Subject: Rail transfer cart for 16 t

Hello,

We supply mould shops and heavy workshops. We need a flat-deck, battery-driven cart that runs on floor rails and carries moulds and wide loads from bay to bay. Cranes load it. We expect to sell about 100 a year, as a solid middle-priced machine.

It carries 16 t on a base of 600 x 600 mm or more, and the frame must stand one and a half times that. Crane drivers set heavy loads down within 100 mm of a mark, lengthways and sideways. Lighter ones, up to 3.5 t, end up anywhere on the deck. A heavy load put down in the wrong place must not tip the cart.

The deck should be at least 4.6 x 1.8 m and at most 620 mm above the rail. Overall we have room for 5.8 x 2.4 m. The empty cart is lifted on and off the track by a 6.3 t hoist.

The track is level, 1,435 mm gauge, with 24 kg/m rail (head 51 mm wide). It allows 64.5 kN per wheel. Keep 40 mm free above the rail; only what guards the wheels may come lower. There is an inspection pit in the track and a clear walkway 1.2 m wide on each side of the cart. The halls are dry but dusty.

The operator walks beside the cart with a cabled or a radio handset, and it moves only while a button is held. Speed is 20 m/min, with four hours of running on a charge. Loaded, it must stop within half a metre. It must also stop by itself in the last 500 mm before the track's buffers. People on either side must be able to stop it. A dead cart must be towable.

The battery must be disconnected, checked and changed from the walkway.

Please send us a proposal.

Regards,
Purchasing, workshop equipment

## Design

**What 16 t does to the wheels and the track**

I put the empty cart at 5.5 t, so 21.5 t rolls when loaded. With the load centred, each of four wheels bears 21,500 x 9.81 / 4 = 53 kN of the 64.5 allowed. The rest is all there is for misplacement, so the deck gets a load rule. The rated load's centre of gravity stays in a painted diamond whose tips lie 400 mm along and 150 mm across from the middle. At the end tip a wheel bears 157 x (1/4 + 400/7,600) + 13.5 = 61 kN. The crane drivers' 100 mm both ways falls inside the diamond, at 100/400 + 100/150 = 0.92 of its limit. A load hides the diamond, so painted bands on skirts and end plates show those 100 mm either way of the middle. Anywhere else 4 t is allowed. In a corner, with its centre 300 mm in from both edges, that gives about 45 kN, and the opposite wheel still keeps about 2 kN. At 150 mm it would lift, so the load chart must ask for the 300.

Tipping sets the wheelbase. On its 600 mm base, a wrongly placed 16 t load can have its centre 2,300 mm from the middle of a 5,200 mm deck. The common centre then lies at 16 / 21.5 x 2,300 = 1,712 mm. Axles at 1,900 mm hold that. A 3,000 mm wheelbase, with axles at 1,500, would tip.

**Wheels inside the girders, not under them**

Girders above the wheels would be simplest. But a wheel with its flange reaches 370 mm above the rail, which leaves 238 mm of girder under a 620 mm deck. In 20 mm plate such a box would sag about 5 mm under the proof load. I put the wheels inside two box girders instead, 250 mm wide and 488 mm deep, with 20 mm webs and flanges in S235. An uncut girder then sags about 1 mm, and the deck comes to 550 mm.

Between the girders, 220 mm channels stand every 700 mm, with 20 x 150 mm ribs at 315 mm pitch. The 12 mm deck spans 295 mm between ribs. Under 16 t on 600 x 600 mm it sees 0.436 x 295² / 12 / 24 = 132 MPa, and 198 at the proof load, if the ribs hold it fast. With only two panels loaded it bears about a quarter more over the rib between them: 1.25 x 198 = 248 MPa. S235 may just yield there, so the deck plate is S355, at slightly more cost. A point load would dent it.

**Getting the battery out sideways**

A hatch in the deck would cut ribs and plate just where the heaviest loads stand, and couldn't be opened under a load. So the battery draws out to the left, through a 652 x 308 mm opening in that girder. The bottom flange runs on below, and a 12 mm lintel closes the top chord.

With the proof load at the diamond's side tip, this girder takes 60% of it, or 124 kN m. Over a 402 mm lever and 5,400 mm² of bottom chord that is 57 MPa. Local bending adds to it. I estimate 70 MPa in all with the load centred and about a fifth more at the tip, still to be tested.

Eight 6 V, 180 Ah lead-acid blocks give 48 V. With their tray they weigh about 325 kg, on slides rated 600 kg a pair. The travel of 950 mm brings every block and both clamp nuts clear of the deck's edge. The connector and a 125 A fuse sit outside the same girder, so pulling one plug from the walkway isolates the cart.

**Pull, grip and the driven axle**

I assume 1% rolling resistance, or 2.1 kN. Reaching 20 m/min in 1.5 s takes 4.8 kN more, so 6.9 kN in all. A 2.2 kW motor gives 14 N m at 1,500 rpm. Through 82:1 and three stages at 0.97 that is about 1,040 N m at the axle, or 5.9 kN at the 350 mm wheels, and twice that for short. The reducer is rated 3,000 N m and the couplings 3,500, against a peak of 2,080.

Driving one wheel would be cheaper. At a friction of 0.15 it grips with 7.9 kN, less than the brake's 9.4, so it would slide. I drive both wheels of one axle. A single rigid shaft in four bearings would fight every twist of the frame, so a floating cross shaft with two gear couplings joins two separate axles. The reducer rides on the left one. A hanger with rubber buffers, 510 mm out, takes its torque: 2,080 / 0.51 = 4.1 kN.

**Wheels that run true in a welded frame**

Each wheel is cast in 42CrMo4 and hardened to 38 HRC all through. It is pressed and keyed on an axle between two 22216 spherical roller bearings. The outer one locates; the inner one floats 2 mm each way. Lip seals and grease keep the dust out. The flange runs 4.5 mm clear of the rail head.

Welding can leave a bearing seat 4 mm out of place. Separately aligned housings would need shimming at eight places on every cart. Instead, eight pads are welded in with 7 mm of stock on the face and 6 in the seat, then machined in one clamping of the finished frame. Their U-shaped seats let a complete wheelset in from below. The seat carries the load, and five M16 bolts per housing hold it there.

**Stopping, and the wires that do it**

On letting go, the controller brakes into the battery over 1.5 s: 0.333 x 1.5 / 2 = 0.25 m. Two roller switches start the same ramp from cams on the track, over the cart's last 500 mm of travel. An emergency stop drops the spring brake: 20 N m x 82 = 1,640 N m, or 9.4 kN on 21.5 t. That takes 0.13 m, about 0.2 m with the rotor's inertia and the brake's delay. Stop buttons sit near all four corners, on the control drawer and on both handsets.

The switchgear is in a drawer at the far end that pulls out 450 mm. Thirteen cables reach it through glands and a loop in a tray, and end in coded plugs. Power cables are 16 mm². Long runs lie in 30 mm conduits through the cross beams.

**Towing a dead cart**

Someone must hold the brake release, which doesn't lock. With a rope on the lifting lugs, that would put a hand under a moving deck, beside a taut rope. So a 20 mm plate with a 30 mm eye stands behind each end plate, 435 mm left of the middle and clear of the drawer, and a rigid bar is pinned to it. If the release is let go under way, the bar pulls against brake and rolling resistance: 9.4 + 2.1 = 11.5 kN. The eye lies 250 mm below the deck and its plate is 200 mm long, so it tugs at the deck with 11.5 x 250 / 200 = 14.4 kN. Over a strip as wide as its span, from rib to girder, that is about 14,400 / 8 / 24 = 75 MPa.

The release is pulled from the right-hand walkway with a hooked bar 900 mm long. At 40° it passes under the skirt, and the hand is 0.9 m above the rail and 0.6 m out from the deck. Let go, and the brake sets. Both bars come with the cart, but aren't in the model yet. It is towed at 20 m/min at most, since the motor turns too.

**Building a hundred a year**

Plate is laser cut, apart from the flame-cut pads, so odd outlines cost no tooling. Wheels, housings and covers are sand cast, since casting gives them hollows that would otherwise be cut from solid. The girders are welded first, then the frame on its back, from the middle out. After straightening, the pads are machined and the frame is painted. The wheelsets and drive go in from below, then the cross shaft, motor and brake, and last the battery, drawer and cables.

**Check against the brief**

*Load.* 16 t is met by calculation in girders and deck plate; so is the proof load, at 248 MPa in the deck plate against a yield of 355, and it is to be tested, above all on that plate. Ribs, cross beams and the fatigue of the deck's welds still have to be worked out. Wheel load comes to 61 of 64.5 kN, but only under the load rule, and with an estimated mass shared evenly on true rails. Before release each wheel has to be weighed and the effect of uneven rails worked out; past 64.5 kN the frame must get lighter. Loads of 3.5 t anywhere are met on a base of at least 300 x 300 mm, at 115 MPa in the deck and 43 kN on a wheel; a smaller one could dent the deck. In the very corner the opposite wheel keeps only about 1 kN, to be confirmed by that weighing. A misplaced load doesn't tip the cart, though it overloads wheels and track, in a corner to over twice the 64.5 kN. A heavy load outside the bands on skirts and end plates must be set down anew before the cart moves, and the load chart says so; what rails and axles bear at standstill has to be worked out.

*Size.* The deck is met at 5.2 x 2.0 m and 550 mm high. Overall size is met at 5.2 x 2.17 m over the lifting lugs. Clearance is met at 50 mm, with wheel guards at 15. The wheels fit the gauge, with 4.5 mm between flange and rail head. Mass is estimated at 5.5 t against the hoist's 6.3 and has to be weighed, slings included; the lifting lugs' strength is still to be calculated.

*Running.* Speed is met at 1,500 / 82 x 3.14 x 0.35 = 20 m/min. Both handsets are there; that the cart moves only while a button is held is to be tried, and so is running in dust. Stopping is met by calculation at 0.25 m, and every stop is to be tried under load. The automatic stop before the buffers takes the same 0.25 m of its 0.5, but also needs a cam on the track at each end, not yet modelled. Stopping from either side is met, with two buttons a side. Four hours is to be tested, because it hangs on the assumed rolling resistance. With that, the motor draws 57 x 2.1 / 5.9 = 20 A, or 80 of 180 Ah, before starts and controls.

*Service.* Battery access from the walkway is met; the drawn tray and its leads reach about 0.9 m past the deck. Towing, with an eye at each end for a rigid bar and the release held from the walkway, is met by calculation at 11.5 kN, and is to be tried under load. Brushes, brake gap and reducer oil are reached only from the pit. The inner grease nipples are a 700 mm reach from the cart's ends.

*Cost.* Not costed, so a middle price isn't shown; it needs a costing before release. Machining a whole 5.2 m frame on a gantry mill is the item to watch.



design.py (build123d, millimetres) builds the pieces and their assembly, and ends with product, the parts list, where each made piece names the folder of its shop programs. Its other words: bodies: what moves as one, the first standing still; joins: how the copies of a body hold; joints: a tree, each at 0 in the pose drawn; after: joints that move first; holds_by: the pair that keeps a setting, or hand, or load; couples: gears, screws, belts and cables; rolls: how it runs on the floor; cables: drawn only; order: each copy with the way it comes from, and how far; show: about six seconds of the product at work; comes_out: pulls right out; slack: loose by nature, but captive; along: threaded on before the wire is fixed; carries: the load of its use; yearly: how many are made in a year; spec: the ratings, loads, sizes and flows of such a product; drives: what moves each axis; tools: tool points with their payload; unit: two parts of one bought reducer or screw. Part 1 of 4:

FILE: design.py
"""Battery-driven rail transfer cart, 16 t. It stands off its track, on its wheel flanges, and travels along y."""

import math

from build123d import *


# ---- Track: rail 24 kg/m (GB/T 11264 P24) on standard gauge
GAUGE, RAIL_HEAD, WHEELBASE, CLEARANCE = 1435, 51, 3800, 50  # on this wheelbase even a misplaced load doesn't tip the cart
RAIL_Z = 20  # the rail heads lie this far above the tips of the wheel flanges
TRACK = (GAUGE + RAIL_HEAD) / 2
AXLE_Y = WHEELBASE / 2

# ---- Load rule, for setting down and for travel alike
# The rated load stands on a base of 600 x 600 or more, with its centre of gravity inside a diamond whose tips lie 400 along and 150 across from the deck's middle:
# no wheel then bears over 61 kN, against the track's 64.5. Outside the diamond the cart takes 4 t at most: in a corner that gives 45 kN, and all four wheels
# stay down. The diamond, the load chart and the bands on skirts and end plates, 100 either way of the middle, are painted on, and left off here.
PAYLOAD = 16000  # kg

# ---- Deck and its rim
DECK_L, DECK_W = 5200, 2000
DECK_H = RAIL_Z + 550
THIN_PLATE, THICK_PLATE = 12, 20
UNDER = DECK_H - THIN_PLATE  # the deck's underside
LIP = 5  # the deck stands out over skirts and end plates
SKIRT_H, SKIRT_T = 120, 20
SKIRT_IN = DECK_W / 2 - LIP - SKIRT_T
END_OUT = DECK_L / 2 - LIP
END_IN = END_OUT - THIN_PLATE
END_H, CORNER_W, CORNER_H = 205, 90, 85  # end plate and its cut corners
WINDOW_X, WINDOW_Z, WINDOW_W, WINDOW_H, WINDOW_R = 435, UNDER - 115, 70, 60, 8  # the alarm's window

# ---- Box girders
GIRDER_W = 250
BOX_IN = GIRDER_W - 2 * THICK_PLATE  # between the webs
WEB_IN, WEB_OUT = TRACK - GIRDER_W / 2, TRACK + GIRDER_W / 2
KNEE_Y, NOSE_ANGLE, KNEE_R = AXLE_Y + 125, 28, 50  # the girder's ends rise like a boat's, to 120 above the rail at the wheel guard
NOSE_L, NOSE_INSET = 470, 18
BELLY = RAIL_Z + CLEARANCE
SOLE = BELLY + 30  # top of the bottom flange
WHEEL_ROOM = 240  # the bottom is open this far before and behind each axle
GUARD_Y, SWEEP_W, SWEEP_Z = AXLE_Y + WHEEL_ROOM, 70, RAIL_Z + 15
SNIPE, VENT_D, DRAIN_D, FIT_UP = 20, 80, 20, 0.5

# ---- Grid under the deck
BAY = 700
STATIONS = [(k - 2.5) * BAY for k in range(6)]
LUG_Y = 2 * BAY
DIAPHRAGM_Y = [*STATIONS[1:-1], *[way * y for way in (-1, 1) for y in (LUG_Y, AXLE_Y - WHEEL_ROOM - THIN_PLATE)]]  # at cross beams and lugs, and behind each wheel
GUSSET_Y = [k * BAY for k in (-3, -1, 1, 3)]  # a shallow one stands in the middle
BEAM_H, BEAM_W, BEAM_T = 220, 80, 10  # channel
BEAM_Z = UNDER - BEAM_H / 2
RIB_H, RIB_PITCH = 150, 315
RIB_X = (-RIB_PITCH, 0, RIB_PITCH)
OUTRIGGER = SKIRT_IN - WEB_OUT
LUG_EYE_D, LUG_EYE_X, LUG_EYE_DROP, LUG_R = 30, DECK_W / 2 + 45, 55, 40  # for a 3.25 t shackle, outside the deck's edge and below its top
TOW_L, TOW_BACK, TOW_DROP = 200, 60, END_H + 45  # the towing eyes' plates; each eye lies below the end plate's edge
WELD_PLAY = 1  # round a tube or pad in its hole; with the frame on its back each lies toward the deck
CONDUIT_D, CONDUIT_T = 30, 2
CONDUIT_HOLE = CONDUIT_D + 2 * WELD_PLAY
CONDUIT_X, CONDUIT_RISE = 560, 40
CONDUIT_END, CONDUIT_OUT = STATIONS[-1] + 100, 30
BATTERY_CONDUIT_Y, MOTOR_CONDUIT_Y = STATIONS[4] - CONDUIT_OUT, STATIONS[1] - BEAM_W - CONDUIT_OUT
PORT_D, PORT_BORE, PORT_OUT, PORT_Y = 76, 66, 6, 850  # the tube through the left girder for the battery's leads

# ---- Wheel; z runs outward from the girder's middle
WHEEL_D, TREAD_W, FLANGE_T = 350, 80, 25
FLANGE_D = WHEEL_D + 2 * RAIL_Z
AXLE_Z = FLANGE_D / 2
FLANGE_FACE = -30  # 4.5 clear of the rail head's gauge face
FLANK_ANGLE, ROOT_R, TIP_R = 10, 5, 8
RIM_BORE, HUB_D, HUB_HALF, DISC_T, CAST_DRAFT, CAST_R = 276, 150, 60, 36, 8, 12
FIXTURE_HOLES = (9, (HUB_D + RIM_BORE) / 2, range(30, 360, 60))  # diameter, pitch circle and angles of the holes that hold it on the mill
WHEEL_BORE, WHEEL_PRESS = 90, 0.08  # H7/s6
WHEEL_KEY = (25, 14, 100, 9, 5.4)  # DIN 6885 A: width, height, length, depth in the shaft and in the hub
LEAD = 1  # lead-in chamfers
EDGE = 1.5  # chamfers on shafts and the wheel

# ---- Bearings and axles
BEARING_D, BEARING_OD, BEARING_W, BEARING_R = 80, 140, 33, 2  # ISO 15 22216
RACE_R, ROLLER_D, ROLLER_L, ROLLER_TILT, ROLLERS = 64, 13.4, 12, 8, 16
BEARING_PRESS = 0.02  # m6
BEARING_Z, FLOAT = 101, 2  # the located bearing's inner face; the other one floats this far each way
LOCKNUT_OD, LOCKNUT_W, LOCKNUT_PITCH, LOCKNUT_PIN = 105, 18, 2, 6  # M80 x 2, turned and locked from its face
HUB_SEAL, AXLE_SEAL = (100, 120, 12), (75, 100, 10)  # DIN 3760 A
COLLAR_D, SHANK_D = HUB_SEAL[0], AXLE_SEAL[0]
SHORT = 2  # a seat ends this far inside what is clamped on it
THREAD_L = 23
UNDERCUT, THREAD_RELIEF, SHOULDER_R = (0.4, 4, 15), (1.5, 6, 30), 1.2  # DIN 509 E and DIN 76: depth, width, ramp angle
HOLLOW_BORE, HOLLOW_OD, HOLLOW_HALF, HOLLOW_PLAY = 65, 90, 130, 0.03  # the reducer's output shaft
DRIVE_X = -RIB_PITCH  # the reducer's middle
AXLE_KEY, AXLE_KEY_Z = (18, 11, 200, 7, 4.4), -TRACK - DRIVE_X
HOLLOW_SEAT = (AXLE_KEY_Z - HOLLOW_HALF - 0.5, AXLE_KEY_Z + HOLLOW_HALF + 0.5)
COUPLING_BORE, COUPLING_PRESS, COUPLING_L, COUPLING_GAP, COUPLING_KEY = 55, 0.04, 85, 3, (16, 10, 70, 6, 4.3)  # H7/p6
COUPLING_D, COUPLING_T, COUPLING_PCD, COUPLING_ANGLES, FIT_BOLT_D = 178, 20, 150, range(30, 360, 60), 11
RIGID_HUB_D, CROWNED_HUB_D, CROWN_D, CROWN_W, CROWN_Z, COUPLING_SLEEVE = 95, 85, 104, 15, 20, (120, 60)
CROSS_D, CROSS_SPAN = 65, 560  # the cross shaft, and the room between the two axles' tips
HALF_TIP = HOLLOW_SEAT[0] - COUPLING_L
SHORT_TIP = CROSS_SPAN - 2 * TRACK - HALF_TIP
CROSS_HALF = CROSS_SPAN / 2 - COUPLING_GAP
OUTER_SEAT = BEARING_Z + BEARING_W - SHORT
INNER_SEAT = -OUTER_SEAT - FLOAT
# Steps of the axles: diameter, from, to, relief at the shoulder
STUB_STEPS = [
    (BEARING_D, INNER_SEAT - THREAD_L, INNER_SEAT, THREAD_RELIEF),
    (BEARING_D + BEARING_PRESS, INNER_SEAT, -BEARING_Z - FLOAT, UNDERCUT),
    (COLLAR_D, -BEARING_Z - FLOAT, -HUB_HALF, None),
    (WHEEL_BORE + WHEEL_PRESS, -HUB_HALF, HUB_HALF - SHORT, UNDERCUT),
    (BEARING_D + BEARING_PRESS, HUB_HALF - SHORT, OUTER_SEAT, UNDERCUT),
    (BEARING_D, OUTER_SEAT, OUTER_SEAT + THREAD_L, THREAD_RELIEF),
]
HALF_STEPS = [  # the left driven axle passes right through the reducer, and carries it
    (COUPLING_BORE + COUPLING_PRESS, HALF_TIP, HOLLOW_SEAT[0], UNDERCUT),
    (HOLLOW_BORE - HOLLOW_PLAY, *HOLLOW_SEAT, UNDERCUT),
    (SHANK_D, HOLLOW_SEAT[1], INNER_SEAT - THREAD_L, UNDERCUT),
    *STUB_STEPS,
]
SHORT_STEPS = [  # the right one is driven by the cross shaft, whose two gear couplings let the girders lie out of line and twist
    (COUPLING_BORE + COUPLING_PRESS, SHORT_TIP, SHORT_TIP + COUPLING_L, UNDERCUT),
    (SHANK_D, SHORT_TIP + COUPLING_L, INNER_SEAT - THREAD_L, UNDERCUT),
    *STUB_STEPS,
]
CROSS_STEPS = [
    (COUPLING_BORE + COUPLING_PRESS, -CROSS_HALF, COUPLING_L - CROSS_HALF, UNDERCUT),
    (CROSS_D, COUPLING_L - CROSS_HALF, CROSS_HALF - COUPLING_L, None),
    (COUPLING_BORE + COUPLING_PRESS, CROSS_HALF - COUPLING_L, CROSS_HALF, UNDERCUT),
]
# Keyways of the shafts: key, diameter, middle
STUB_KEYS = [(WHEEL_KEY, WHEEL_BORE, 0)]
HALF_KEYS = [*STUB_KEYS, (AXLE_KEY, HOLLOW_BORE, AXLE_KEY_Z), (COUPLING_KEY, COUPLING_BORE, HALF_TIP + COUPLING_L / 2)]
SHORT_KEYS = [*STUB_KEYS, (COUPLING_KEY, COUPLING_BORE, SHORT_TIP + COUPLING_L / 2)]
CROSS_KEYS = [(COUPLING_KEY, COUPLING_BORE, way * (CROSS_HALF - COUPLING_L / 2)) for way in (-1, 1)]
SLEEVE_BORE, SLEEVE_L = BEARING_D + 0.1, BEARING_Z - HUB_HALF

# ---- Pads, housings and covers
PAD_D, PAD_T, PAD_FACE, PAD_TIP = 270, 38, 140, 95
SEAT_D, SEAT_PLAY = 170, 0.05
# All eight pads are machined in one clamping of the welded and straightened frame, which sets the wheels' plane, toe and gauge to 0.1
WELD_ERROR, FACE_STOCK, SEAT_STOCK = 4, 7, 6  # how far a pad may then lie off its place, and the stock that takes this up
WEB_SLOT = SEAT_D + 2 * (WELD_ERROR + 3)
BRACE_ANGLES, BRACE_SINK_D, BRACE_SINK = (-75, -25, 25, 75), 13, 10  # sunk M6 screws hold a brace between a wheel's two pads while they are milled
HOUSING_D, HOUSING_T, SPIGOT_L, SEAL_LIP, LIP_PLAY = 250, 22, 60, 5, 4
HOUSING_SHOULDER = BEARING_Z - PAD_FACE
HOUSING_PCD, HOUSING_ANGLES = 214, (-100, -50, 0, 50, 100)  # M16, from the top
COVER_D, COVER_T, COVER_PCD, COVER_ANGLES = 178, 12, 160, range(30, 360, 60)  # M8
COVER_THREAD, COVER_DRILL = 15, 19
BOSS_D, BOSS_H, COVER_BORE, COVER_FLOOR, COVER_PLAY, COVER_DRAFT, COVER_R = 132, 16, 124, 6, 0.1, 2, 3
LOCATING_SPIGOT = PAD_FACE + HOUSING_T - BEARING_Z - BEARING_W
FLOATING_SPIGOT = LOCATING_SPIGOT - 2 * FLOAT
NIPPLE_R = 56

# ---- Reducer; x runs from the axle to the motor, z along the axle
STAGES = [(3, 71, 19, -71, 1), (2, 83, 18, 5, 43), (1.5, 100, 21, 47, 71)]  # from the axle: module, teeth of wheel and pinion, face from and to
SHAFT_X = [sum(m * (wheel + pinion) / 2 for m, wheel, pinion, *_ in STAGES[:k]) for k in range(4)]
INPUT_X = SHAFT_X[-1]
GEAR_BEARINGS = [(HOLLOW_OD, 140, 24), (45, 85, 19), (30, 62, 16), (25, 52, 15)]  # 6018, 6209, 6206, 6205
CASE_R, CASE_NOSE_R, CASE_WALL, CASE_HALF, CASE_ROOM, CAP_H = 122, 95, 10, 100, 75, 10
SPLIT_T, SPLIT_W = 24, 24  # the flange at which the case is split
ADAPTER_D, MOTOR_FACE = 150, 170
HANGER_X, HANGER_RISE, HANGER_LUG_T = 510, 25, 24
HANGER_Y, HANGER_Z = HANGER_X - AXLE_Y, AXLE_Z + HANGER_RISE
HANGER_BEAM, HANGER_BEAM_L, HANGER_BEAM_OUT = (100, 50, 8), 400, 60  # channel, under two ribs
HANGER_BEAM_Z = UNDER - RIB_H - HANGER_BEAM[1]
BUFFER_D, BUFFER_H, BUFFER_SQUEEZE, BUFFER_WASHER_T, HANGER_ROD_L, HANGER_ROD_OUT = 60, 30, 4, 6, 260, 33

# ---- Motor, flange IEC 60072 FF215, and brake
MOTOR_FLANGE_D, MOTOR_FLANGE_T, MOTOR_SPIGOT, MOTOR_PCD, MOTOR_ANGLES = 250, 15, 180, 215, range(45, 360, 90)
MOTOR_SHAFT_D, MOTOR_SHAFT_L, MOTOR_KEY = 28, 60, (8, 7, 50, 4, 3.3)
MOTOR_D, MOTOR_L, YOKE_T, SHIELD_T = 180, 330, 10, 25
MOTOR_BEARING = GEAR_BEARINGS[2]
ARMATURE_D, ARMATURE_Z, ARMATURE_L = 120, -135, 160
COMMUTATOR_D, BRUSH_Z, BRUSH = 80, -272, (32, 12, 25)
TERMINAL_Z, TERMINAL_BOX, TERMINAL_PITCH = -170, (50, 90, 100), 44
BRAKE_D, BRAKE_L, BRAKE_PCD, BRAKE_ANGLES, BRAKE_SLEEVE = 148, 55, 132, (0, 120, 240), 11
BRAKE_DISC, BRAKE_PLATE, BRAKE_GAP, BRAKE_BORE, BRAKE_HUB_D, BRAKE_HUB_L = 10, 8, 0.3, 25, 42, 25
BRAKE_KEY = (8, 7, 20, 4, 3.3)
FORK_R, FORK_T, FORK_W, FORK_Z, TRUNNION_D, RELEASE_ARM, RELEASE_STROKE = 79, 6, 12, 30, 10, 160, 28  # the brake's hand release
RELEASE_Y, RELEASE_Z = INPUT_X - AXLE_Y, AXLE_Z + RELEASE_ARM  # its rope runs through the right girder
GUIDE_D, GUIDE_L, GUIDE_HEAD, PULL_ROD_D, PULL_ROD_IN, PULL_GRIP, PULL_OUT, ROPE_D = 16, GIRDER_W + 15, 8, 8, 50, (18, 80), 46, 3

# ---- Battery, in a tray that draws out through the left girder
BLOCK_W, BLOCK_L, BLOCK_H, POST_X, POST_Y, POST_H = 180, 260, 250, 55, 70, 18
BLOCK_PLAY, LINER_T, LINER_W, SIDE_LINER_L = 8, 10, 15, 700  # squeezed strips at each wall and stop take up the scatter of the cases and of the folding
BLOCK_X = [(k - 1.5) * BLOCK_W for k in range(4)]
BLOCK_Y = BLOCK_L / 2
TRAY_L, TRAY_H, TRAY_T, TRAY_R, TRAY_Z, TRAY_GAP = 800, 200, 6, 8, SOLE + 6, 2
TRAY_W = 2 * (BLOCK_L + BLOCK_PLAY + TRAY_T)
TRAY_X = TRAY_L / 2 - TRAY_GAP - WEB_OUT  # its middle, when shut
SHIM_T = 2  # behind each slide; 1 to 3, chosen to suit the frame as welded
TRAY_SLIDE, TRAY_SLIDE_WALL, TRAY_SLIDE_BALL, TRAY_SLIDE_Z = (1400, 80, 30), 5, 10, SOLE + 90
TRAY_TRAVEL = 950  # drawn out, all blocks and both tie nuts are clear of the deck
TRAY_RAIL_HOLES, TRAY_RUNNER_HOLES = (40, 130, 220, 370, 530, 690, 1020, 1360), (290, 450, 610, 770)  # back from the front
TRAY_LEVER, TRAY_LEVER_RISE, TRAY_LEVER_PLAY = (45, 40, 12), 11, 3
RAIL_Y = TRAY_W / 2 + TRAY_SLIDE[2]  # the rails' backs
BEARER_Y, BEARER_L, BEARER_H = RAIL_Y + SHIM_T, WEB_IN + WEB_OUT, 120
# The opening leaves the girder its bottom flange and a closed top chord; at 1.5 times the rated load they bear 70 MPa
OPENING_W, OPENING_H, OPENING_R = 2 * (BEARER_Y + THICK_PLATE), UNDER - RIB_H - SOLE, 25
FRONT_LAP, TRAY_HANDLE_Y = 10, 170  # the tray's front covers the opening
MAT_T, MAT_W, STOP_BAR, STOP_BAR_L = 6, 500, 25, 480
PACK_HALF = 2 * BLOCK_W + BLOCK_PLAY
TIE_X, TIE_L = PACK_HALF + STOP_BAR / 2, 275
BLOCK_Z = TRAY_Z + TRAY_T + MAT_T
CLAMP = (60, 30, 5)  # channel
POWER_PAD, POWER_Y, POWER_Z = (260, 90, 12), 605, RAIL_Z + 260  # outside the left girder, for the battery's connector and fuse
CONNECTOR, CONNECTOR_LAP, CONNECTOR_SCREW, POLE = (80, 55, 25.4), 26, 40, 14.3  # one half of an SB175 pair
CONNECTOR_AT, BATTERY_FUSE_AT, PLUG_PULL = -115, 60, 40
FUSE_BASE, FUSE_COVER_T, FUSE_COVER_H = (36, 92, 20), 2, 46
POST_Z = BLOCK_Z + BLOCK_H + POST_H / 2
TRAY_GLANDS = [(way * (BLOCK_Y + POST_Y), POST_Z) for way in (-1, 1)]  # y and z, in line with the pack's end posts
CLIP_Y, CLIP_Z = 90, POWER_Z - POLE  # two P-clips lead the minus cable across the tray's front
CLIP_BORE, CLIP_R, CLIP_W, CLIP_T, CLIP_SCREW, CLIP_END = 10, 7.8, 15, 2, 14.5, 22

# ---- Alarms, stop stations and limit switches
ALARM_BRACKET_W, ALARM_SHELF, ALARM_LEG, BRACKET_T, BRACKET_R = 80, 90, 58, 3, 3
SHELF_Z = WINDOW_Z - WINDOW_H / 2 + 10
STUD_X, STUD_DROP, STUD_HOLE = 22, 40, 8
ALARM_D, ALARM_BASE_H, LENS_D, LENS_H, ALARM_BACK, ALARM_PCD, ALARM_ANGLES = 72, 18, 66, 72, 48, 48, (90, 210, 330)
ALARM_THREAD, ALARM_GLAND_D, ALARM_GLAND_L = 12, 15, 16
STATION_Y, STATION_Z, STATION_PLAY = 2350, UNDER - SKIRT_H / 2, 3  # one at each corner, flush in the skirt
STATION_PAD, STATION_PAD_R = (110, 90, 6), 8
STATION_W, STATION_H, STATION_BASE_H, STATION_WALL, STATION_SCREWS = 68, 53, 27, 2.5, [(-20, -27), (20, 27)]
STATION_X = SKIRT_IN + SKIRT_T - STATION_H - STATION_PAD[2]  # the pad's back
MUSHROOM_D, MUSHROOM_H = 40, 39
SLEEVE_PIPE_D, SLEEVE_PIPE_L = 20, STATION_X - WEB_IN + 12
# The battery tray hangs lower than the track's cams are high, so each limit switch stands between the tray and the end that it guards; each cam runs the last 500 to the buffer
LIMIT_AT = [(1, AXLE_Y + 300), (-1, 600 - AXLE_Y)]  # side and y: forward, toward the far end, on the right girder, and reverse on the left
LIMIT_Z, LIMIT_BODY, LIMIT_LEVER = RAIL_Z + 235, (40, 100, 40), 65
LIMIT_SCREWS = [(x * 15, y * 30) for x in (-1, 1) for y in (-1, 1)]  # EN 50041
LIMIT_BRACKET, LIMIT_STANDOFF, LIMIT_T, LIMIT_R, LIMIT_SLOT = (100, 130), 50, 6, 8, 30
LIMIT_X = WEB_IN - LIMIT_STANDOFF

# ---- Control drawer at the far end
SLIDE_L, SLIDE_H, SLIDE_T, SLIDE_WALL, SLIDE_BALL, SLIDE_TRAVEL, SLIDE_Z = 600, 53, 19, 2.5, 6, 450, RAIL_Z + 160  # drawn out, the whole lid is clear of the deck
SLIDE_HOLES, RUNNER_HOLES, ACCESS_D = (30, 210, 390, 570), (60, 240, 360), 12  # back from the front
CHEEK_OUT = RIB_PITCH - THICK_PLATE / 2
CHEEK_IN = CHEEK_OUT - THIN_PLATE
CHEEK_LAP, CHEEK_TOP_L, CHEEK_Z, CHEEK_CORNER = 40, 480, SLIDE_Z - 40, 25
CONTROL_W, CONTROL_L, CONTROL_H, CONTROL_Z = 2 * (CHEEK_IN - SHIM_T - SLIDE_T), 400, 200, SLIDE_Z - 50
SHEET, SHEET_R, SEAM, RETURN_W = 2, 2, 0.5, 24
PANEL_Y = END_OUT - 40
CONTROL_Y = PANEL_Y - CONTROL_L / 2
LID_LIP, LID_PLAY, GASKET_T, GASKET_GAP, LID_SPACER_D = 22, 2, 3, 2, 10
LID_SCREWS = [(x * (CONTROL_W / 2 - 15), y * 140) for x in (-1, 1) for y in (-1, 1)]
PANEL_HOLE, PANEL_THREAD, GAUGE_HOLE, GAUGE_THREAD = 22.5, 22, 52.5, 52  # IEC 60947-5-1 panel hole
TOP_ROW, LOW_ROW = 140, 75
PANEL = {"Battery gauge": (200, TOP_ROW), "Buzzer": (115, TOP_ROW), "Power lamp": (50, TOP_ROW), "Selector": (-15, TOP_ROW), "Stop button": (-90, TOP_ROW),
         "Main switch": (-195, TOP_ROW), "Pendant socket": (200, LOW_ROW), "Aerial": (135, LOW_ROW), "Charging socket": (-135, LOW_ROW)}  # x, height
LEGEND, LEGEND_FOOT, LEGENDS = (30, 48, 1), 16, ("Buzzer", "Power lamp", "Selector", "Stop button")
SWITCH_SCREWS = [(-38, 0), (38, 0)]
SELECTOR_BLOCK = (30, 30, 95)
HANDLE_HALF, HANDLE_Z, HANDLE_H, HANDLE_D = 64, 50, 36, 10
GLAND_D, GLAND_PITCH, GLAND_HOLE, GLAND_Z, GLAND_AF, GLAND_H, GLAND_THREAD = 20, 1.5, 20.5, 90, 25, 26, 9
GLAND_RING_T, GLAND_RING_GAP = 1.2, 1  # free and squeezed
LEAD_FLANGE_T, LEAD_BARREL, LEAD_PIN, LEAD_PLUG = 3, 20, (12, 10), (20, 32)  # sockets in the back panel, and the plugs of the cart's cables, each with its own coding
LANES = [(side * (222 - 32 * k), CONDUIT_END + 60 + 20 * k) for side, count in ((-1, 7), (1, 6)) for k in range(count)]  # x, y of each cable in the gland plate
POWER_LANES = 4  # the first ones: battery and motor
LANE_Y, LANE_Z, RIB_WINDOW, STRIP_T = CONDUIT_END + 120, UNDER - 70, (170, 50), 4
GLAND_PLATE = (2 * RIB_PITCH + 50, 190, 6)
GLAND_PLATE_Z = UNDER - RIB_H - GLAND_PLATE[2]
LOOP_Y, ENTRY_Z = 1610, CONTROL_Z + GLAND_Z  # the cables turn here when the drawer is shut, and run to it at this height
LOOP_TRAY, LOOP_TRAY_T, LOOP_TRAY_R = (490, 510), 4, 4
LOOP_TRAY_Y, LOOP_TRAY_Z = LOOP_Y - 20 + LOOP_TRAY[1] / 2, ENTRY_Z - 12
LOOP_TRAY_H = UNDER - BEAM_H - LOOP_TRAY_Z
MOUNT = (490, 330, 8)
MOUNT_Y = 20  # ahead of the box's middle
MOUNT_SCREWS = [(x * 230, y * 150) for x in (-1, 1) for y in (-1, 1)]
FOOT_T = 3
# Switchgear on the mounting plate: middle, size of the foot, and screw holes from the middle
GEAR = {"Fuse holder": ((-215, -75), (40, 124), [(0, -54), (0, 54)]),
        "Contactor": ((-175, 25), (84, 60), [(-35, 0), (35, 0)]),
        "Safety relay": ((-184, 86), (110, 30), [(-50, 0), (50, 0)]),
        "Motor controller": ((-60, -10), (130, 180), [(x, y) for x in (-55, 55) for y in (-83, 83)]),
        "Branch fuses": ((-60, 108), (80, 40), [(-34, 0), (34, 0)]),
        "Converter": ((65, 90), (75, 110), [(0, -48), (0, 48)]),
        "Receiver": ((175, 80), (100, 110), [(0, -48), (0, 48)]),
        "Terminal rail": ((115, -130), (200, 35), [(-92, 0), (92, 0)])}
FUSE_STUD, CONTACTOR_STUD, CONTROLLER_STUDS, CONTROLLER_STUD_Y, SWITCH_STUD = 32, 15, (-45, -15, 15, 45), -55, 20
SWITCH_BLOCK, BRANCH_STUDS = (64, 50, 58), [(x * 18, y * 12) for x in (-1, 1) for y in (-1, 1)]
BOARD, BOARD_AT, STANDOFF_H, HEADER_H = (170, 90, 1.6), (130, -40), 10, 7
BOARD_HOLES = [(x * 79, y * 39) for x in (-1, 0, 1) for y in (-1, 1)]
BOARD_PLUGS = {"supply": (-66, 37), "charger": (-51, 37), "safety": (-34, 37), "command": (-15, 37), "controller": (26, 37), "contactor": (60, 37),
               "limits": (-22, -37), "brake": (20, -37), "alarms": (60, -37)}
CRADLE, CRADLE_T, CRADLE_R, CRADLE_Y, CRADLE_Z = (86, 240, 25), 4, 4, END_IN - 140, SLIDE_Z + 55
CRADLE_RELIEF = CRADLE_R + 2 * CRADLE_T
RADIO_CRADLE_Y = 1150  # outside the left girder, beside the track
PENDANT, HANDSET = (64, 200, 52), (60, 150, 42)
KNOB_X, KNOB_BACK, RESET_D, RESET_GUARD_H = 13, 57, 14, 6  # on each handset, speed knob and reset button lie side by side under the stop

# ---- Standard fasteners, by thread
HEX_AF = {5: 8, 6: 10, 8: 13, 10: 16, 12: 18, 16: 24, 20: 30}
HEX_HEAD = {8: 5.3, 10: 6.4, 12: 7.5, 16: 10}
NUT_H = {5: 4.7, 6: 5.2, 10: 8.4, 20: 18}
NUT_COLLAR = {5: 1.5, 6: 1.8, 10: 3}  # ISO 7040
WEDGE_WASHER = {12: (13, 19.5, 2.5), 16: (17, 30.7, 3.4)}  # DIN 25201 pairs: bore, outside, thickness
THICK_WASHER, NYLON_WASHER = (5.3, 15, 2), (5.3, 10, 1)  # M5
BUTTON_HEAD = {5: (9.5, 2.75, 3), 6: (10.5, 3.3, 4), 8: (14, 4.4, 5)}  # across, high, key
PAN_HEAD = {3: (5.6, 2.4), 4: (8, 3.1), 5: (9.5, 3.7)}
CLEAR = {3: 3.2, 4: 4.5, 5: 5.5, 6: 6.6, 8: 9, 10: 11, 12: 13.5, 16: 17.5, 20: 22}
CLINCH_HOLE = 6.4  # for M5

UP = (Align.CENTER, Align.CENTER, Align.MIN)
DOWN = (Align.CENTER, Align.CENTER, Align.MAX)
CORNER = (Align.MIN, Align.MIN)


def tan(angle):
    return math.tan(math.radians(angle))


def circle_of(pcd, angles, z=0):
    return [(pcd / 2 * math.cos(math.radians(a)), pcd / 2 * math.sin(math.radians(a)), z) for a in angles]


def corners(sketch, *points):
    """The sketch's corners that lie nearest these points."""
    return [min(sketch.vertices(), key=lambda v: math.dist((v.X, v.Y), p)) for p in points]


# ---------------------------------------------------------------- Frame
def make_deck():
    with BuildPart() as deck:
        with BuildSketch():
            RectangleRounded(DECK_W, DECK_L, LIP)
        extrude(amount=THIN_PLATE)
    return deck.part


def make_end_plate():
    half = [(SKIRT_IN, 0), (SKIRT_IN, CORNER_H - END_H), (SKIRT_IN - CORNER_W, -END_H)]
    with BuildPart() as plate:
        with BuildSketch():
            Polygon(*[(-x, y) for x, y in half], *half[::-1], align=None)
            with Locations((WINDOW_X, WINDOW_Z - UNDER)):
                RectangleRounded(WINDOW_W, WINDOW_H, WINDOW_R, mode=Mode.SUBTRACT)
        extrude(amount=THIN_PLATE)
    return plate.part


def make_skirt():
    window = STATION_W + 2 * STATION_PLAY
    with BuildPart() as skirt:
        with BuildSketch():
            Rectangle(2 * END_OUT, SKIRT_H)
            with GridLocations(2 * STATION_Y, 0, 2, 1):  # the stop stations' windows
                RectangleRounded(window, window, WINDOW_R, mode=Mode.SUBTRACT)
        extrude(amount=SKIRT_T)
    return skirt.part


def girder_web(tubes):
    """A web with holes for the cable sleeves and for these tubes, given by y, z and diameter."""
    tip = BELLY + (END_IN - KNEE_Y) * tan(NOSE_ANGLE)
    half = [(KNEE_Y, BELLY), (END_IN, tip), (END_IN, UNDER)]
    with BuildPart() as web:
        with BuildSketch() as outline:
            Polygon(*half, *[(-x, y) for x, y in half[::-1]], align=None)
            fillet(outline.vertices().group_by(Axis.Y)[0], KNEE_R)
            with Locations((-AXLE_Y, AXLE_Z - WELD_PLAY), (AXLE_Y, AXLE_Z - WELD_PLAY)):  # room for the pads, open below
                Circle(PAD_D / 2 + WELD_PLAY, mode=Mode.SUBTRACT)
                Rectangle(WEB_SLOT, AXLE_Z, align=(Align.CENTER, Align.MAX), mode=Mode.SUBTRACT)
            for y, z, d in [(-STATION_Y, STATION_Z, SLEEVE_PIPE_D), (STATION_Y, STATION_Z, SLEEVE_PIPE_D), *tubes]:
                with Locations((y, z - WELD_PLAY)):
                    Circle(d / 2 + WELD_PLAY, mode=Mode.SUBTRACT)
        extrude(amount=THICK_PLATE)
    return web.part


def make_web():
    return girder_web([(RELEASE_Y, RELEASE_Z + WELD_PLAY, GUIDE_D)])


def make_port_web():
    with BuildPart() as web:
        add(girder_web([(PORT_Y, POWER_Z, PORT_D)]))
        with BuildSketch(), Locations((0, SOLE + OPENING_H / 2)):  # the battery tray's opening
            RectangleRounded(OPENING_W, OPENING_H, OPENING_R)
        extrude(amount=THICK_PLATE, mode=Mode.SUBTRACT)
    return web.part


def make_lintel():
    """It closes the left girder's top chord over the battery tray, from one diaphragm to the next."""
    with BuildPart() as plate:
        Box(BOX_IN, BAY - THIN_PLATE, THIN_PLATE, align=UP)
    return plate.part


def make_top_flange():
    with BuildPart() as flange:
        Box(BOX_IN, 2 * END_IN, THICK_PLATE, align=UP)
    return flange.part


def make_bottom_flange():
    with BuildPart() as flange:
        Box(BOX_IN, 2 * (AXLE_Y - WHEEL_ROOM), THICK_PLATE, align=UP)
        with GridLocations(0, BAY, 1, 2), GridLocations(0, BAY / 2, 1, 2):
            Hole(DRAIN_D / 2)
    return flange.part


def make_nose_plate():
    with BuildPart() as plate:
        Box(NOSE_L, BOX_IN, THIN_PLATE, align=(Align.MAX, Align.CENTER, Align.MIN))
    return plate.part


def make_wheel_guard():
    """It stands upright ahead of the wheel and pushes a foot away; its tip sweeps the rail."""
    half = [(SWEEP_W / 2, SWEEP_Z), (BOX_IN / 2, SWEEP_Z + (BOX_IN - SWEEP_W) / 2), (BOX_IN / 2, UNDER - THICK_PLATE)]
    with BuildPart() as guard:
        with BuildSketch() as outline:
            Polygon(*half, *[(-x, y) for x, y in half[::-1]], align=None)
            chamfer(outline.vertices().group_by(Axis.Y)[-1], SNIPE)
        extrude(amount=THICK_PLATE)
    return guard.part


def make_diaphragm():
    high = UNDER - THICK_PLATE - SOLE
    with BuildPart() as plate:
        with BuildSketch() as outline:
            Rectangle(BOX_IN, high, align=(Align.CENTER, Align.MIN))
            chamfer(outline.vertices(), SNIPE)  # the girder's long seams pass here
            with Locations((0, high / 2)):
                Circle(VENT_D / 2, mode=Mode.SUBTRACT)
        extrude(amount=THIN_PLATE)
    return plate.part


def pad_outline(seat):
    """A ring with a U-shaped seat; x points up."""
    with BuildSketch() as outline:
        Circle(PAD_D / 2)
        Circle(seat / 2, mode=Mode.SUBTRACT)
        Rectangle(PAD_D, seat, align=(Align.MAX, Align.CENTER), mode=Mode.SUBTRACT)
        with Locations((-PAD_TIP, 0)):
            Rectangle(PAD_D, PAD_D, align=(Align.MAX, Align.CENTER), mode=Mode.SUBTRACT)
    return outline.sketch


def make_housing_pad():
    with BuildPart() as pad:
        extrude(pad_outline(SEAT_D), amount=-PAD_T)
        mouth = [e for e in pad.edges().group_by(Axis.Z)[-1] if abs(e.center().Y) <= SEAT_D / 2 + 0.01 and e.center().X < SEAT_D / 2 + 0.01]
        chamfer(mouth, LEAD)
        with Locations(*circle_of(HOUSING_PCD, HOUSING_ANGLES)):
            Hole(16 / 2)  # M16
        with Locations(*circle_of(HOUSING_PCD, BRACE_ANGLES, -BRACE_SINK)):
            CounterSinkHole(CLEAR[6] / 2, BRACE_SINK_D / 2, counter_sink_angle=118)
    return pad.part


def channel(length, section):
    """Rolled channel along x, its back on z = 0."""
    back, leg, wall = section
    with BuildPart() as bar:
        with BuildSketch(Plane.YZ):
            Rectangle(back, leg, align=(Align.CENTER, Align.MIN))
            with Locations((0, wall)):
                Rectangle(back - 2 * wall, leg, align=(Align.CENTER, Align.MIN), mode=Mode.SUBTRACT)
        extrude(amount=length / 2, both=True)
    return bar.part


CONDUIT_HOLES = [(x * CONDUIT_X, y * CONDUIT_RISE) for x in (-1, 1) for y in (-1, 1)]


def make_cross_beam():
    with BuildPart() as beam:
        add(channel(2 * WEB_IN, (BEAM_H, BEAM_W, BEAM_T)))
        with Locations(*CONDUIT_HOLES):
            Hole(CONDUIT_HOLE / 2)
    return beam.part


def slide_holes(*kinds):
    """The holes along a slide, each kind as diameter and distances back from its front at x = 0."""
    with BuildSketch() as holes:
        for d, places in kinds:
            with Locations(*[(-x, 0) for x in places]):
                Circle(d / 2)
    return holes.sketch


def make_tray_bearer():
    """It runs from the right girder out through the left one, and carries a slide of the battery tray."""
    with BuildPart() as bearer:
        with BuildSketch():
            Rectangle(BEARER_L, BEARER_H, align=(Align.MAX, Align.CENTER))
            add(slide_holes((8, TRAY_RAIL_HOLES), (ACCESS_D, TRAY_RUNNER_HOLES)), mode=Mode.SUBTRACT)  # M8, and the key's way to the runner's screws
        extrude(amount=THICK_PLATE)
    return bearer.part


def make_hanger_beam():
    with BuildPart() as beam:
        with Locations((HANGER_BEAM_L / 2 - HANGER_BEAM_OUT, 0)):
            add(channel(HANGER_BEAM_L, HANGER_BEAM))
        Hole(CLEAR[20] / 2)
    return beam.part


def rib_outline(length):
    """A rib from a cross beam's back outward, coped round the beam's web and top flange."""
    with BuildSketch() as outline:
        with Locations((BEAM_T, -RIB_H)):
            Rectangle(length - BEAM_T, RIB_H, align=CORNER)
        with Locations((0, -BEAM_T - FIT_UP)):
            Rectangle(BEAM_W + FIT_UP, RIB_H, align=CORNER, mode=Mode.SUBTRACT)
        chamfer(corners(outline, (BEAM_T, -BEAM_T), (length, 0)), SNIPE)
    return outline.sketch


def make_middle_rib():
    with BuildPart() as rib:
        with BuildSketch() as outline:
            Rectangle(BAY, RIB_H, align=(Align.CENTER, Align.MAX))
            chamfer(outline.vertices().group_by(Axis.Y)[-1], SNIPE)
        extrude(amount=THICK_PLATE)
    return rib.part


def make_bay_rib():
    with BuildPart() as rib:
        extrude(rib_outline(BAY), amount=THICK_PLATE)
    return rib.part


def make_end_rib():
    with BuildPart() as rib:
        with BuildSketch():
            add(rib_outline(END_IN - STATIONS[-1]))
            with Locations((LANE_Y - STATIONS[-1], LANE_Z - UNDER)):
                SlotOverall(*RIB_WINDOW, mode=Mode.SUBTRACT)  # the cables pass here
        extrude(amount=THICK_PLATE)
    return rib.part


def make_gusset():
    with BuildPart() as gusset:
        with BuildSketch() as outline:
            Polygon((0, 0), (0, -BEAM_H), (SNIPE, -BEAM_H), (OUTRIGGER, -SKIRT_H), (OUTRIGGER, 0), align=None)
            chamfer(outline.vertices().group_by(Axis.Y)[-1], SNIPE)
        extrude(amount=THIN_PLATE)
    return gusset.part


def make_middle_gusset():
    """It ends with the skirt, so that the battery tray passes under it."""
    with BuildPart() as gusset:
        with BuildSketch() as outline:
            Rectangle(OUTRIGGER, SKIRT_H, align=(Align.MIN, Align.MAX))
            chamfer(outline.vertices().group_by(Axis.Y)[-1], SNIPE)
        extrude(amount=THIN_PLATE)
    return gusset.part


def make_lifting_lug():
    """It reaches from the girder round the skirt's lower edge, so that a sling rises clear of the deck."""
    eye = (LUG_EYE_X - WEB_OUT, -LUG_EYE_DROP)
    ear, chin = (eye[0] + LUG_R, eye[1] + LUG_R), (eye[0] + LUG_R, -SKIRT_H)
    inside, outside = OUTRIGGER - FIT_UP, OUTRIGGER + SKIRT_T + FIT_UP
    with BuildPart() as lug:
        with BuildSketch() as outline:
            Polygon((0, 0), (0, -BEAM_H), (OUTRIGGER, -BEAM_H), chin, ear, (outside, ear[1]), (outside, -SKIRT_H), (inside, -SKIRT_H), (inside, 0), align=None)
            chamfer(corners(outline, (0, 0), (inside, 0)), SNIPE)
            fillet(corners(outline, ear, chin), LUG_R)
            with Locations(eye):
                Circle(LUG_EYE_D / 2, mode=Mode.SUBTRACT)
        extrude(amount=THICK_PLATE)
    return lug.part


def make_towing_eye():
    """It stands behind an end plate and reaches below it, where a rigid bar's fork is pinned to it."""
    low = -TOW_DROP - LUG_R
    with BuildPart() as plate:
        with BuildSketch() as outline:
            Polygon((0, 0), (-TOW_L, 0), (-TOW_L, -TOW_BACK), (-2 * LUG_R, low), (0, low), align=None)
            chamfer(corners(outline, (0, 0)), SNIPE)
            fillet(corners(outline, (0, low), (-2 * LUG_R, low)), LUG_R)
            with Locations((-LUG_R, -TOW_DROP)):
                Circle(LUG_EYE_D / 2, mode=Mode.SUBTRACT)
        extrude(amount=THICK_PLATE)
    return plate.part


def tube(d, wall, length):
    with BuildPart() as pipe:
        with BuildSketch():
            Circle(d / 2)
            Circle(d / 2 - wall, mode=Mode.SUBTRACT)
        extrude(amount=length)
    return pipe.part


def make_signal_conduit():
    return tube(CONDUIT_D, CONDUIT_T, 2 * CONDUIT_END)


def make_battery_conduit():
    return tube(CONDUIT_D, CONDUIT_T, CONDUIT_END - BATTERY_CONDUIT_Y)


def make_motor_conduit():
    return tube(CONDUIT_D, CONDUIT_T, CONDUIT_END - MOTOR_CONDUIT_Y)


def make_cable_sleeve():
    return tube(SLEEVE_PIPE_D, CONDUIT_T, SLEEVE_PIPE_L)


def make_port_tube():
    return tube(PORT_D, CONDUIT_T, GIRDER_W + 2 * PORT_OUT)


def make_bush(d, bore):
    with BuildPart() as bush:
        Cylinder(d / 2 + 1, 4, align=UP)
        Cylinder(d / 2 - CONDUIT_T + 0.2, 15, align=DOWN)  # squeezed into the tube
        Hole(bore / 2)
        fillet(bush.edges().group_by(Axis.Z)[-1], 1.5)
    return bush.part


def make_edge_strip():
    """It lines a rib's cable window."""
    long, high = RIB_WINDOW
    with BuildPart() as strip:
        with BuildSketch():
            SlotOverall(long + 2 * STRIP_T, high + 2 * STRIP_T)
            SlotOverall(long - 2 * STRIP_T, high - 2 * STRIP_T, mode=Mode.SUBTRACT)
        extrude(amount=THICK_PLATE / 2 + STRIP_T, both=True)
        with BuildSketch():
            SlotOverall(long + 4 * STRIP_T, high + 4 * STRIP_T)
            SlotOverall(long, high, mode=Mode.SUBTRACT)
        extrude(amount=THICK_PLATE / 2, both=True, mode=Mode.SUBTRACT)
    return strip.part


def make_gland_plate():
    with BuildPart() as plate:
        with BuildSketch():
            RectangleRounded(*GLAND_PLATE[:2], 10)
        extrude(amount=GLAND_PLATE[2])
        with Locations(*[(x, y - LANE_Y) for x, y in LANES]):
            Hole(GLAND_D / 2)  # M20 x 1.5
    return plate.part


def make_loop_tray():
    """The drawer's cable loops lie and roll in it."""
    with BuildPart() as tray:
        with BuildSketch(Plane.XZ):
            add(folded_u(LOOP_TRAY[0], LOOP_TRAY_H, LOOP_TRAY_T, LOOP_TRAY_R))
        extrude(amount=LOOP_TRAY[1] / 2, both=True)
    return tray.part


def make_tray_edging():
    """It grips the loop tray's front edge, which lies on y = 0."""
    wall, deep = 2, 12
    with BuildPart() as edging:
        with BuildSketch(Plane.YZ) as section:
            with Locations((-deep, -wall)):
                Rectangle(deep + wall, LOOP_TRAY_T + 2 * wall, align=CORNER)
            fillet(section.vertices().group_by(Axis.X)[-1], 3)
            with Locations((-deep, 0.2)):
                Rectangle(deep, LOOP_TRAY_T - 0.4, align=CORNER, mode=Mode.SUBTRACT)
        extrude(amount=LOOP_TRAY[0] / 2 - 15, both=True)
    return edging.part


def make_cheek():
    top, back, knee = UNDER - RIB_H + CHEEK_LAP, PANEL_Y - SLIDE_L - END_IN, SLIDE_Z + SLIDE_H
    with BuildPart() as cheek:
        with BuildSketch() as outline:
            Polygon((0, top), (-CHEEK_TOP_L, top), (back, knee), (back, CHEEK_Z), (0, CHEEK_Z), align=None)
            chamfer(corners(outline, (0, CHEEK_Z)), CHEEK_CORNER)
            for d, places in ((5, SLIDE_HOLES), (ACCESS_D, RUNNER_HOLES)):  # M5, and the key's way to the runner's screws
                with Locations(*[(PANEL_Y - END_IN - y, SLIDE_Z) for y in places]):
                    Circle(d / 2, mode=Mode.SUBTRACT)
        extrude(amount=THIN_PLATE)
    return cheek.part


def shim(length, high, holes):
    with BuildPart() as strip:
        with BuildSketch():
            RectangleRounded(length, high, 3, align=(Align.MAX, Align.CENTER))
            add(holes, mode=Mode.SUBTRACT)
        extrude(amount=SHIM_T)
    return strip.part


def make_slide_shim():
    return shim(SLIDE_L, SLIDE_H, slide_holes((CLEAR[5], SLIDE_HOLES), (ACCESS_D, RUNNER_HOLES)))


def make_tray_shim():
    return shim(*TRAY_SLIDE[:2], slide_holes((CLEAR[8], TRAY_RAIL_HOLES), (ACCESS_D, TRAY_RUNNER_HOLES)))


def folded_u(width, height, t, r, flange=0):
    """Section of a folded U, outside sizes; its legs end in flanges that point out (+) or in (-)."""
    w, way = width / 2, math.copysign(1, flange)
    tips = [(w, height), (w - t, height)]
    if flange > 0:
        tips = [(w, height - t), (w - t + flange, height - t), (w - t + flange, height), (w - t, height)]
    if flange < 0:
        tips = [(w, height), (w + flange, height), (w + flange, height - t), (w - t, height - t)]
    half = [(w, 0), *tips, (w - t, t)]
    outer, inner = [half[0]], [half[-1]]
    if flange:
        outer.append(tips[-1 if way > 0 else 0])
        inner.append(tips[0 if way > 0 else -1])
    with BuildSketch() as section:
        Polygon(*half, *[(-x, y) for x, y in half[::-1]], align=None)
        for points, radius in ((outer, r + t), (inner, r)):
            fillet(corners(section, *[(side * x, y) for x, y in points for side in (-1, 1)]), radius)
    return section.sketch


def make_cradle():
    """A pan with four walls folded up; the end walls cover the side walls' edges, and each corner has a relief."""
    (width, length, height), t = CRADLE, CRADLE_T
    with BuildPart() as pan:
        with BuildSketch(Plane.XZ):
            add(folded_u(width, height, t, CRADLE_R))
        extrude(amount=length / 2 - t - SEAM, both=True)
        with GridLocations(0, length, 1, 2):
            Box(width, 2 * CRADLE_RELIEF, CRADLE_RELIEF, align=UP, mode=Mode.SUBTRACT)
        with BuildSketch(Plane.YZ):
            add(folded_u(length, height, t, CRADLE_R))
        extrude(amount=width / 2 - CRADLE_RELIEF, both=True)
        with Locations(*[(0, y * (length - t) / 2, CRADLE_RELIEF) for y in (-1, 1)]):
            Box(width, t, height - CRADLE_RELIEF, align=UP)
    return pan.part


def folded_angle(first, second, t, r):
    """Section of a folded angle with its heel at the origin, outside sizes along x and y."""
    with BuildSketch() as section:
        Polygon((0, 0), (first, 0), (first, t), (t, t), (t, second), (0, second), align=None)
        fillet(corners(section, (0, 0)), r + t)
        fillet(corners(section, (t, t)), r)
    return section.sketch


def make_limit_bracket():
    wide, high = LIMIT_BRACKET
    with BuildPart() as bracket:
        with BuildSketch(Plane.XZ):
            add(folded_angle(wide, LIMIT_STANDOFF, LIMIT_T, LIMIT_R))
        extrude(amount=high / 2, both=True)
        with BuildSketch():
            with Locations((wide - LIMIT_BODY[0], 0)), Locations(*LIMIT_SCREWS):
                SlotOverall(LIMIT_SLOT, CLEAR[6], rotation=90)  # sets the roller's height
        extrude(amount=LIMIT_T, mode=Mode.SUBTRACT)
    return bracket.part


def make_station_pad():
    """A U that stands behind the skirt's window."""
    wide, high, thick = STATION_PAD
    with BuildPart() as pad:
        with BuildSketch(Plane.XZ):
            add(folded_u(wide, SKIRT_IN - STATION_X, thick, STATION_PAD_R))
        extrude(amount=high / 2, both=True)
        Hole(SLEEVE_PIPE_D / 2 - CONDUIT_T)
        with Locations(*STATION_SCREWS):
            Hole(4 / 2)  # M4
    return pad.part


CONNECTOR_SCREWS = [(CONNECTOR_AT + CONNECTOR_SCREW, y * POLE) for y in (-1, 1)]
BATTERY_FUSE_SCREWS = [(BATTERY_FUSE_AT + y, -POLE) for _, y in GEAR["Fuse holder"][2]]


def make_power_pad():
    with BuildPart() as pad:
        with BuildSketch():
            RectangleRounded(*POWER_PAD[:2], 10)
        extrude(amount=POWER_PAD[2])
        for d, places in ((6, CONNECTOR_SCREWS), (4, BATTERY_FUSE_SCREWS)):  # tapped
            with Locations(*places):
                Hole(d / 2)
    return pad.part


# ---------------------------------------------------------------- Wheelsets
def wheel_recesses():
    """Half section of the two cast hollows beside the wheel's disc."""
    with BuildSketch() as hollows:
        for way in (-1, 1):
            floor, top = way * DISC_T / 2, way * (HUB_HALF + 10)
            lean = abs(top - floor) * tan(CAST_DRAFT)
            rim = RIM_BORE / 2
            Polygon((HUB_D / 2 + lean, floor), (rim - lean, floor), (rim, top), (HUB_D / 2, top), align=None)
            fillet(corners(hollows, (HUB_D / 2 + lean, floor), (rim - lean, floor)), CAST_R)
    return hollows.sketch


def wheel_rim():
    """Half section of the wheel's outside, without its hollows."""
    back, front, step = FLANGE_FACE - FLANGE_T, FLANGE_FACE + TREAD_W, (HUB_D + RIM_BORE) / 4
    root, heel = (WHEEL_D / 2, FLANGE_FACE), (FLANGE_D / 2, back)
    tip = (FLANGE_D / 2, FLANGE_FACE - (FLANGE_D - WHEEL_D) / 2 * tan(FLANK_ANGLE))
    bore = [(WHEEL_BORE / 2, HUB_HALF), (WHEEL_BORE / 2, -HUB_HALF)]
    with BuildSketch() as section:
        Polygon(*bore, (step, -HUB_HALF), (step, back), heel, tip, root, (WHEEL_D / 2, front), (step, front), (step, HUB_HALF), align=None)
        fillet(corners(section, root), ROOT_R)
        fillet(corners(section, tip, heel), TIP_R)
        chamfer(corners(section, *bore, (WHEEL_D / 2, front)), EDGE)
    return section.sketch


def make_wheel():
    with BuildPart() as wheel:  # turned shape, circled on the mill because the lathe swings 300
        with BuildSketch(Plane.XZ):
            add(wheel_rim())
            add(wheel_recesses(), mode=Mode.SUBTRACT)
        revolve(axis=Axis.Z)
        with Locations(*circle_of(*FIXTURE_HOLES[1:])):
            Hole(FIXTURE_HOLES[0] / 2)
        Box(WHEEL_BORE / 2 + WHEEL_KEY[4], WHEEL_KEY[0], 2 * HUB_HALF, align=(Align.MIN, Align.CENTER, Align.CENTER), mode=Mode.SUBTRACT)
    return wheel.part

def axle_profile(steps):
    """Half section of a stepped axle: every step has a lead-in toward its end and a relief at its shoulder."""
    with BuildSketch() as section:
        for d, start, end, relief in steps:
            with Locations((0, start)):
                Rectangle(d / 2, end - start, align=CORNER)
        for d, start, end, relief in steps:
            r = d / 2
            shoulder, free, way = (start, end, 1) if end > 0 else (end, start, -1)
            if relief:
                depth, width, ramp = relief
                Polygon((r - depth, shoulder), (r + 1, shoulder), (r + 1, shoulder + way * width), (r, shoulder + way * width),
                        (r - depth, shoulder + way * (width - depth / tan(ramp))), align=None, mode=Mode.SUBTRACT)
        for d, start, end, relief in steps:
            r = d / 2
            shoulder, free = (start, end) if end > 0 else (end, start)
            if relief:
                fillet(corners(section, (r - relief[0], shoulder)), SHOULDER_R)
            else:
                chamfer(corners(section, (r, shoulder)), EDGE)
            bearing_seat = free in (INNER_SEAT, OUTER_SEAT)
            chamfer(corners(section, (r, free)), 0.3 if bearing_seat else EDGE)
    return section.sketch


def keyway(key, d, z):
    """The room of a key in a shaft of diameter d along z; it lies toward +x."""
    wide, high, long, depth, _ = key
    with BuildPart() as room:
        with BuildSketch(Plane.YZ.offset(d / 2 - depth)):
            with Locations((0, z)):
                SlotOverall(long, wide, rotation=90)
        extrude(amount=high)
    return room.part


def keyed_shaft(steps, keys):
    with BuildPart() as shaft:
        with BuildSketch(Plane.XZ):
            add(axle_profile(steps))
        revolve(axis=Axis.Z)
        for key, d, z in keys:
            add(keyway(key, d, z), mode=Mode.SUBTRACT)
    return shaft.part


def make_stub_axle():
    return keyed_shaft(STUB_STEPS, STUB_KEYS)


def make_half_axle():
    return keyed_shaft(HALF_STEPS, HALF_KEYS)


def make_short_axle():
    return keyed_shaft(SHORT_STEPS, SHORT_KEYS)


def make_cross_shaft():
    return keyed_shaft(CROSS_STEPS, CROSS_KEYS)


def make_key(key, d):
    return keyway(key, d, 0)


def sleeve_profile():
    with BuildSketch() as section:
        with Locations((SLEEVE_BORE / 2, 0)):
            Rectangle((COLLAR_D - SLEEVE_BORE) / 2, SLEEVE_L, align=CORNER)
        chamfer(section.vertices(), EDGE)
    return section.sketch


def make_seal_sleeve():
    with BuildPart() as sleeve:
        with BuildSketch(Plane.XZ):
            add(sleeve_profile())
        revolve(axis=Axis.Z)
    return sleeve.part


def housing_profile():
    spigot, rim, seat, seal, lip = (SEAT_D - SEAT_PLAY) / 2, HOUSING_D / 2, BEARING_OD / 2, HUB_SEAL[1] / 2, (COLLAR_D + LIP_PLAY) / 2
    with BuildSketch() as section:
        Polygon((lip, -SPIGOT_L), (spigot, -SPIGOT_L), (spigot, 0), (rim, 0), (rim, HOUSING_T), (seat, HOUSING_T), (seat, HOUSING_SHOULDER),
                (seal, HOUSING_SHOULDER), (seal, SEAL_LIP - SPIGOT_L), (lip, SEAL_LIP - SPIGOT_L), align=None)
        chamfer(corners(section, (spigot, -SPIGOT_L), (rim, 0), (rim, HOUSING_T), (seat, HOUSING_T), (seal, HOUSING_SHOULDER)), LEAD)
        fillet(corners(section, (spigot, 0), (seat, HOUSING_SHOULDER), (seal, SEAL_LIP - SPIGOT_L)), 0.8)
    return section.sketch


def make_bearing_housing():
    with BuildPart() as housing:
        with BuildSketch(Plane.XZ):
            add(housing_profile())
        revolve(axis=Axis.Z)
        with Locations(*circle_of(HOUSING_PCD, HOUSING_ANGLES, HOUSING_T)):
            Hole(CLEAR[16] / 2)
        with Locations(*circle_of(COVER_PCD, COVER_ANGLES, HOUSING_T)):
            CounterBoreHole(6.8 / 2, 8 / 2, COVER_THREAD, COVER_DRILL)  # M8
    return housing.part


def cover_room(spigot, floor):
    """Half section of the cast hollow in a cover."""
    top = (COVER_BORE / 2 - (spigot + floor) * tan(COVER_DRAFT), floor)
    with BuildSketch() as room:
        Polygon((0, -spigot - 10), (COVER_BORE / 2 + 10 * tan(COVER_DRAFT), -spigot - 10), top, (0, floor), align=None)
        fillet(corners(room, top), COVER_R)
    return room.sketch


def cover_profile(spigot, sealed=False):
    pilot, rim, boss = (BEARING_OD - COVER_PLAY) / 2, COVER_D / 2, BOSS_D / 2
    seal, lip, depth = AXLE_SEAL[1] / 2, (SHANK_D + LIP_PLAY) / 2, AXLE_SEAL[2] + 1
    with BuildSketch() as section:
        Polygon((0, -spigot), (pilot, -spigot), (pilot, 0), (rim, 0), (rim, COVER_T), (boss, COVER_T), (boss, BOSS_H), (0, BOSS_H), align=None)
        chamfer(corners(section, (pilot, -spigot), (rim, COVER_T), (boss, BOSS_H)), LEAD)
        fillet(corners(section, (pilot, 0), (boss, COVER_T)), 0.8)
        add(cover_room(spigot, 0 if sealed else COVER_FLOOR), mode=Mode.SUBTRACT)
        if sealed:
            Polygon((0, 0), (seal, 0), (seal, depth), (lip, depth), (lip, BOSS_H), (0, BOSS_H), align=None, mode=Mode.SUBTRACT)
            chamfer(corners(section, (seal, 0)), LEAD)
            fillet(corners(section, (seal, depth)), 0.8)
    return section.sketch


def cover(spigot, sealed=False):
    with BuildPart() as lid:
        with BuildSketch(Plane.XZ):
            add(cover_profile(spigot, sealed))
        revolve(axis=Axis.Z)
        with Locations(*circle_of(COVER_PCD, COVER_ANGLES, COVER_T)):
            Hole(CLEAR[8] / 2)
        with Locations((NIPPLE_R, 0, BOSS_H)):
            Hole(6 / 2)  # M6, for the grease nipple
    return lid.part


def make_locating_cover():
    return cover(LOCATING_SPIGOT)


def make_floating_cover():
    return cover(FLOATING_SPIGOT)


def make_seal_cover():
    return cover(FLOATING_SPIGOT, sealed=True)


def make_bearing_outer_ring():
    with BuildPart() as ring:
        Cylinder(BEARING_OD / 2, BEARING_W)
        chamfer(ring.edges().filter_by(GeomType.CIRCLE), BEARING_R)
        Sphere(RACE_R, mode=Mode.SUBTRACT)
    return ring.part


def make_bearing_inner_ring():
    pitch, bore, half = RACE_R - 7, BEARING_D / 2, BEARING_W / 2
    with BuildPart() as ring:
        with BuildSketch(Plane.XZ) as section:
            Polygon((bore, -half), (pitch - 8, -half), (pitch - 5.5, 0), (pitch - 8, half), (bore, half), align=None)
            chamfer(corners(section, (bore, -half), (bore, half)), BEARING_R)
        revolve(axis=Axis.Z)
        with Locations(*[Rot(0, 0, (k + row / 4) * 360 / ROLLERS) * Rot(0, row * ROLLER_TILT, 0) * Pos(pitch, 0, 0) for k in range(ROLLERS) for row in (-1, 1)]):
            Cylinder(ROLLER_D / 2, ROLLER_L)
    return ring.part


def make_locknut():
    with BuildPart() as nut:
        with BuildSketch(Plane.XZ):
            Polygon((BEARING_D / 2, 0), (LOCKNUT_OD / 2 - 4, 0), (LOCKNUT_OD / 2, 4), (LOCKNUT_OD / 2, LOCKNUT_W), (BEARING_D / 2, LOCKNUT_W), align=None)
        revolve(axis=Axis.Z)
        with Locations(*circle_of((BEARING_D + LOCKNUT_OD) / 2, range(0, 360, 90), LOCKNUT_W)):  # for a face spanner
            Hole(LOCKNUT_PIN / 2, LOCKNUT_W / 2)
        with BuildSketch(Plane.XY.offset(LOCKNUT_W)), PolarLocations((BEARING_D + LOCKNUT_OD) / 4, 4, 45):  # the sockets of its locking screws
            RegularPolygon(3 / 2, 6, major_radius=False)
        extrude(amount=-4, mode=Mode.SUBTRACT)
    return nut.part


def make_shaft_seal(seal):
    """Its back lies on z = 0, its lip and spring face +z. The hub seals face away from their bearings: they keep dirt out and let spent grease pass."""
    d, outside, wide = seal  # as fitted: the oversize of its rim and the preload of its lip are left out
    shape = [(0.88, 0), (1, 0.1), (1, 1), (0.75, 1), (0.72, 0.28), (0.35, 0.28), (0.35, 0.9), (0.25, 0.95), (0, 0.72), (0.24, 0.28), (0.26, 0)]
    with BuildPart() as ring:
        with BuildSketch(Plane.XZ):
            Polygon(*[(d / 2 + a * (outside - d) / 2, b * wide) for a, b in shape], align=None)
        revolve(axis=Axis.Z)
    return ring.part


def make_grease_nipple():
    with BuildPart() as nipple:
        with BuildSketch(Plane.XZ):
            Polygon((1, -5.5), (3, -5.5), (3, 3), (2.4, 5), (3.25, 6.8), (3.25, 7.9), (1.6, 10.5), (0, 10.5), (0, 3), (1, 3), align=None)
        revolve(axis=Axis.Z)
        with BuildSketch():
            RegularPolygon(3.5, 6, major_radius=False)
        extrude(amount=3)
    return nipple.part
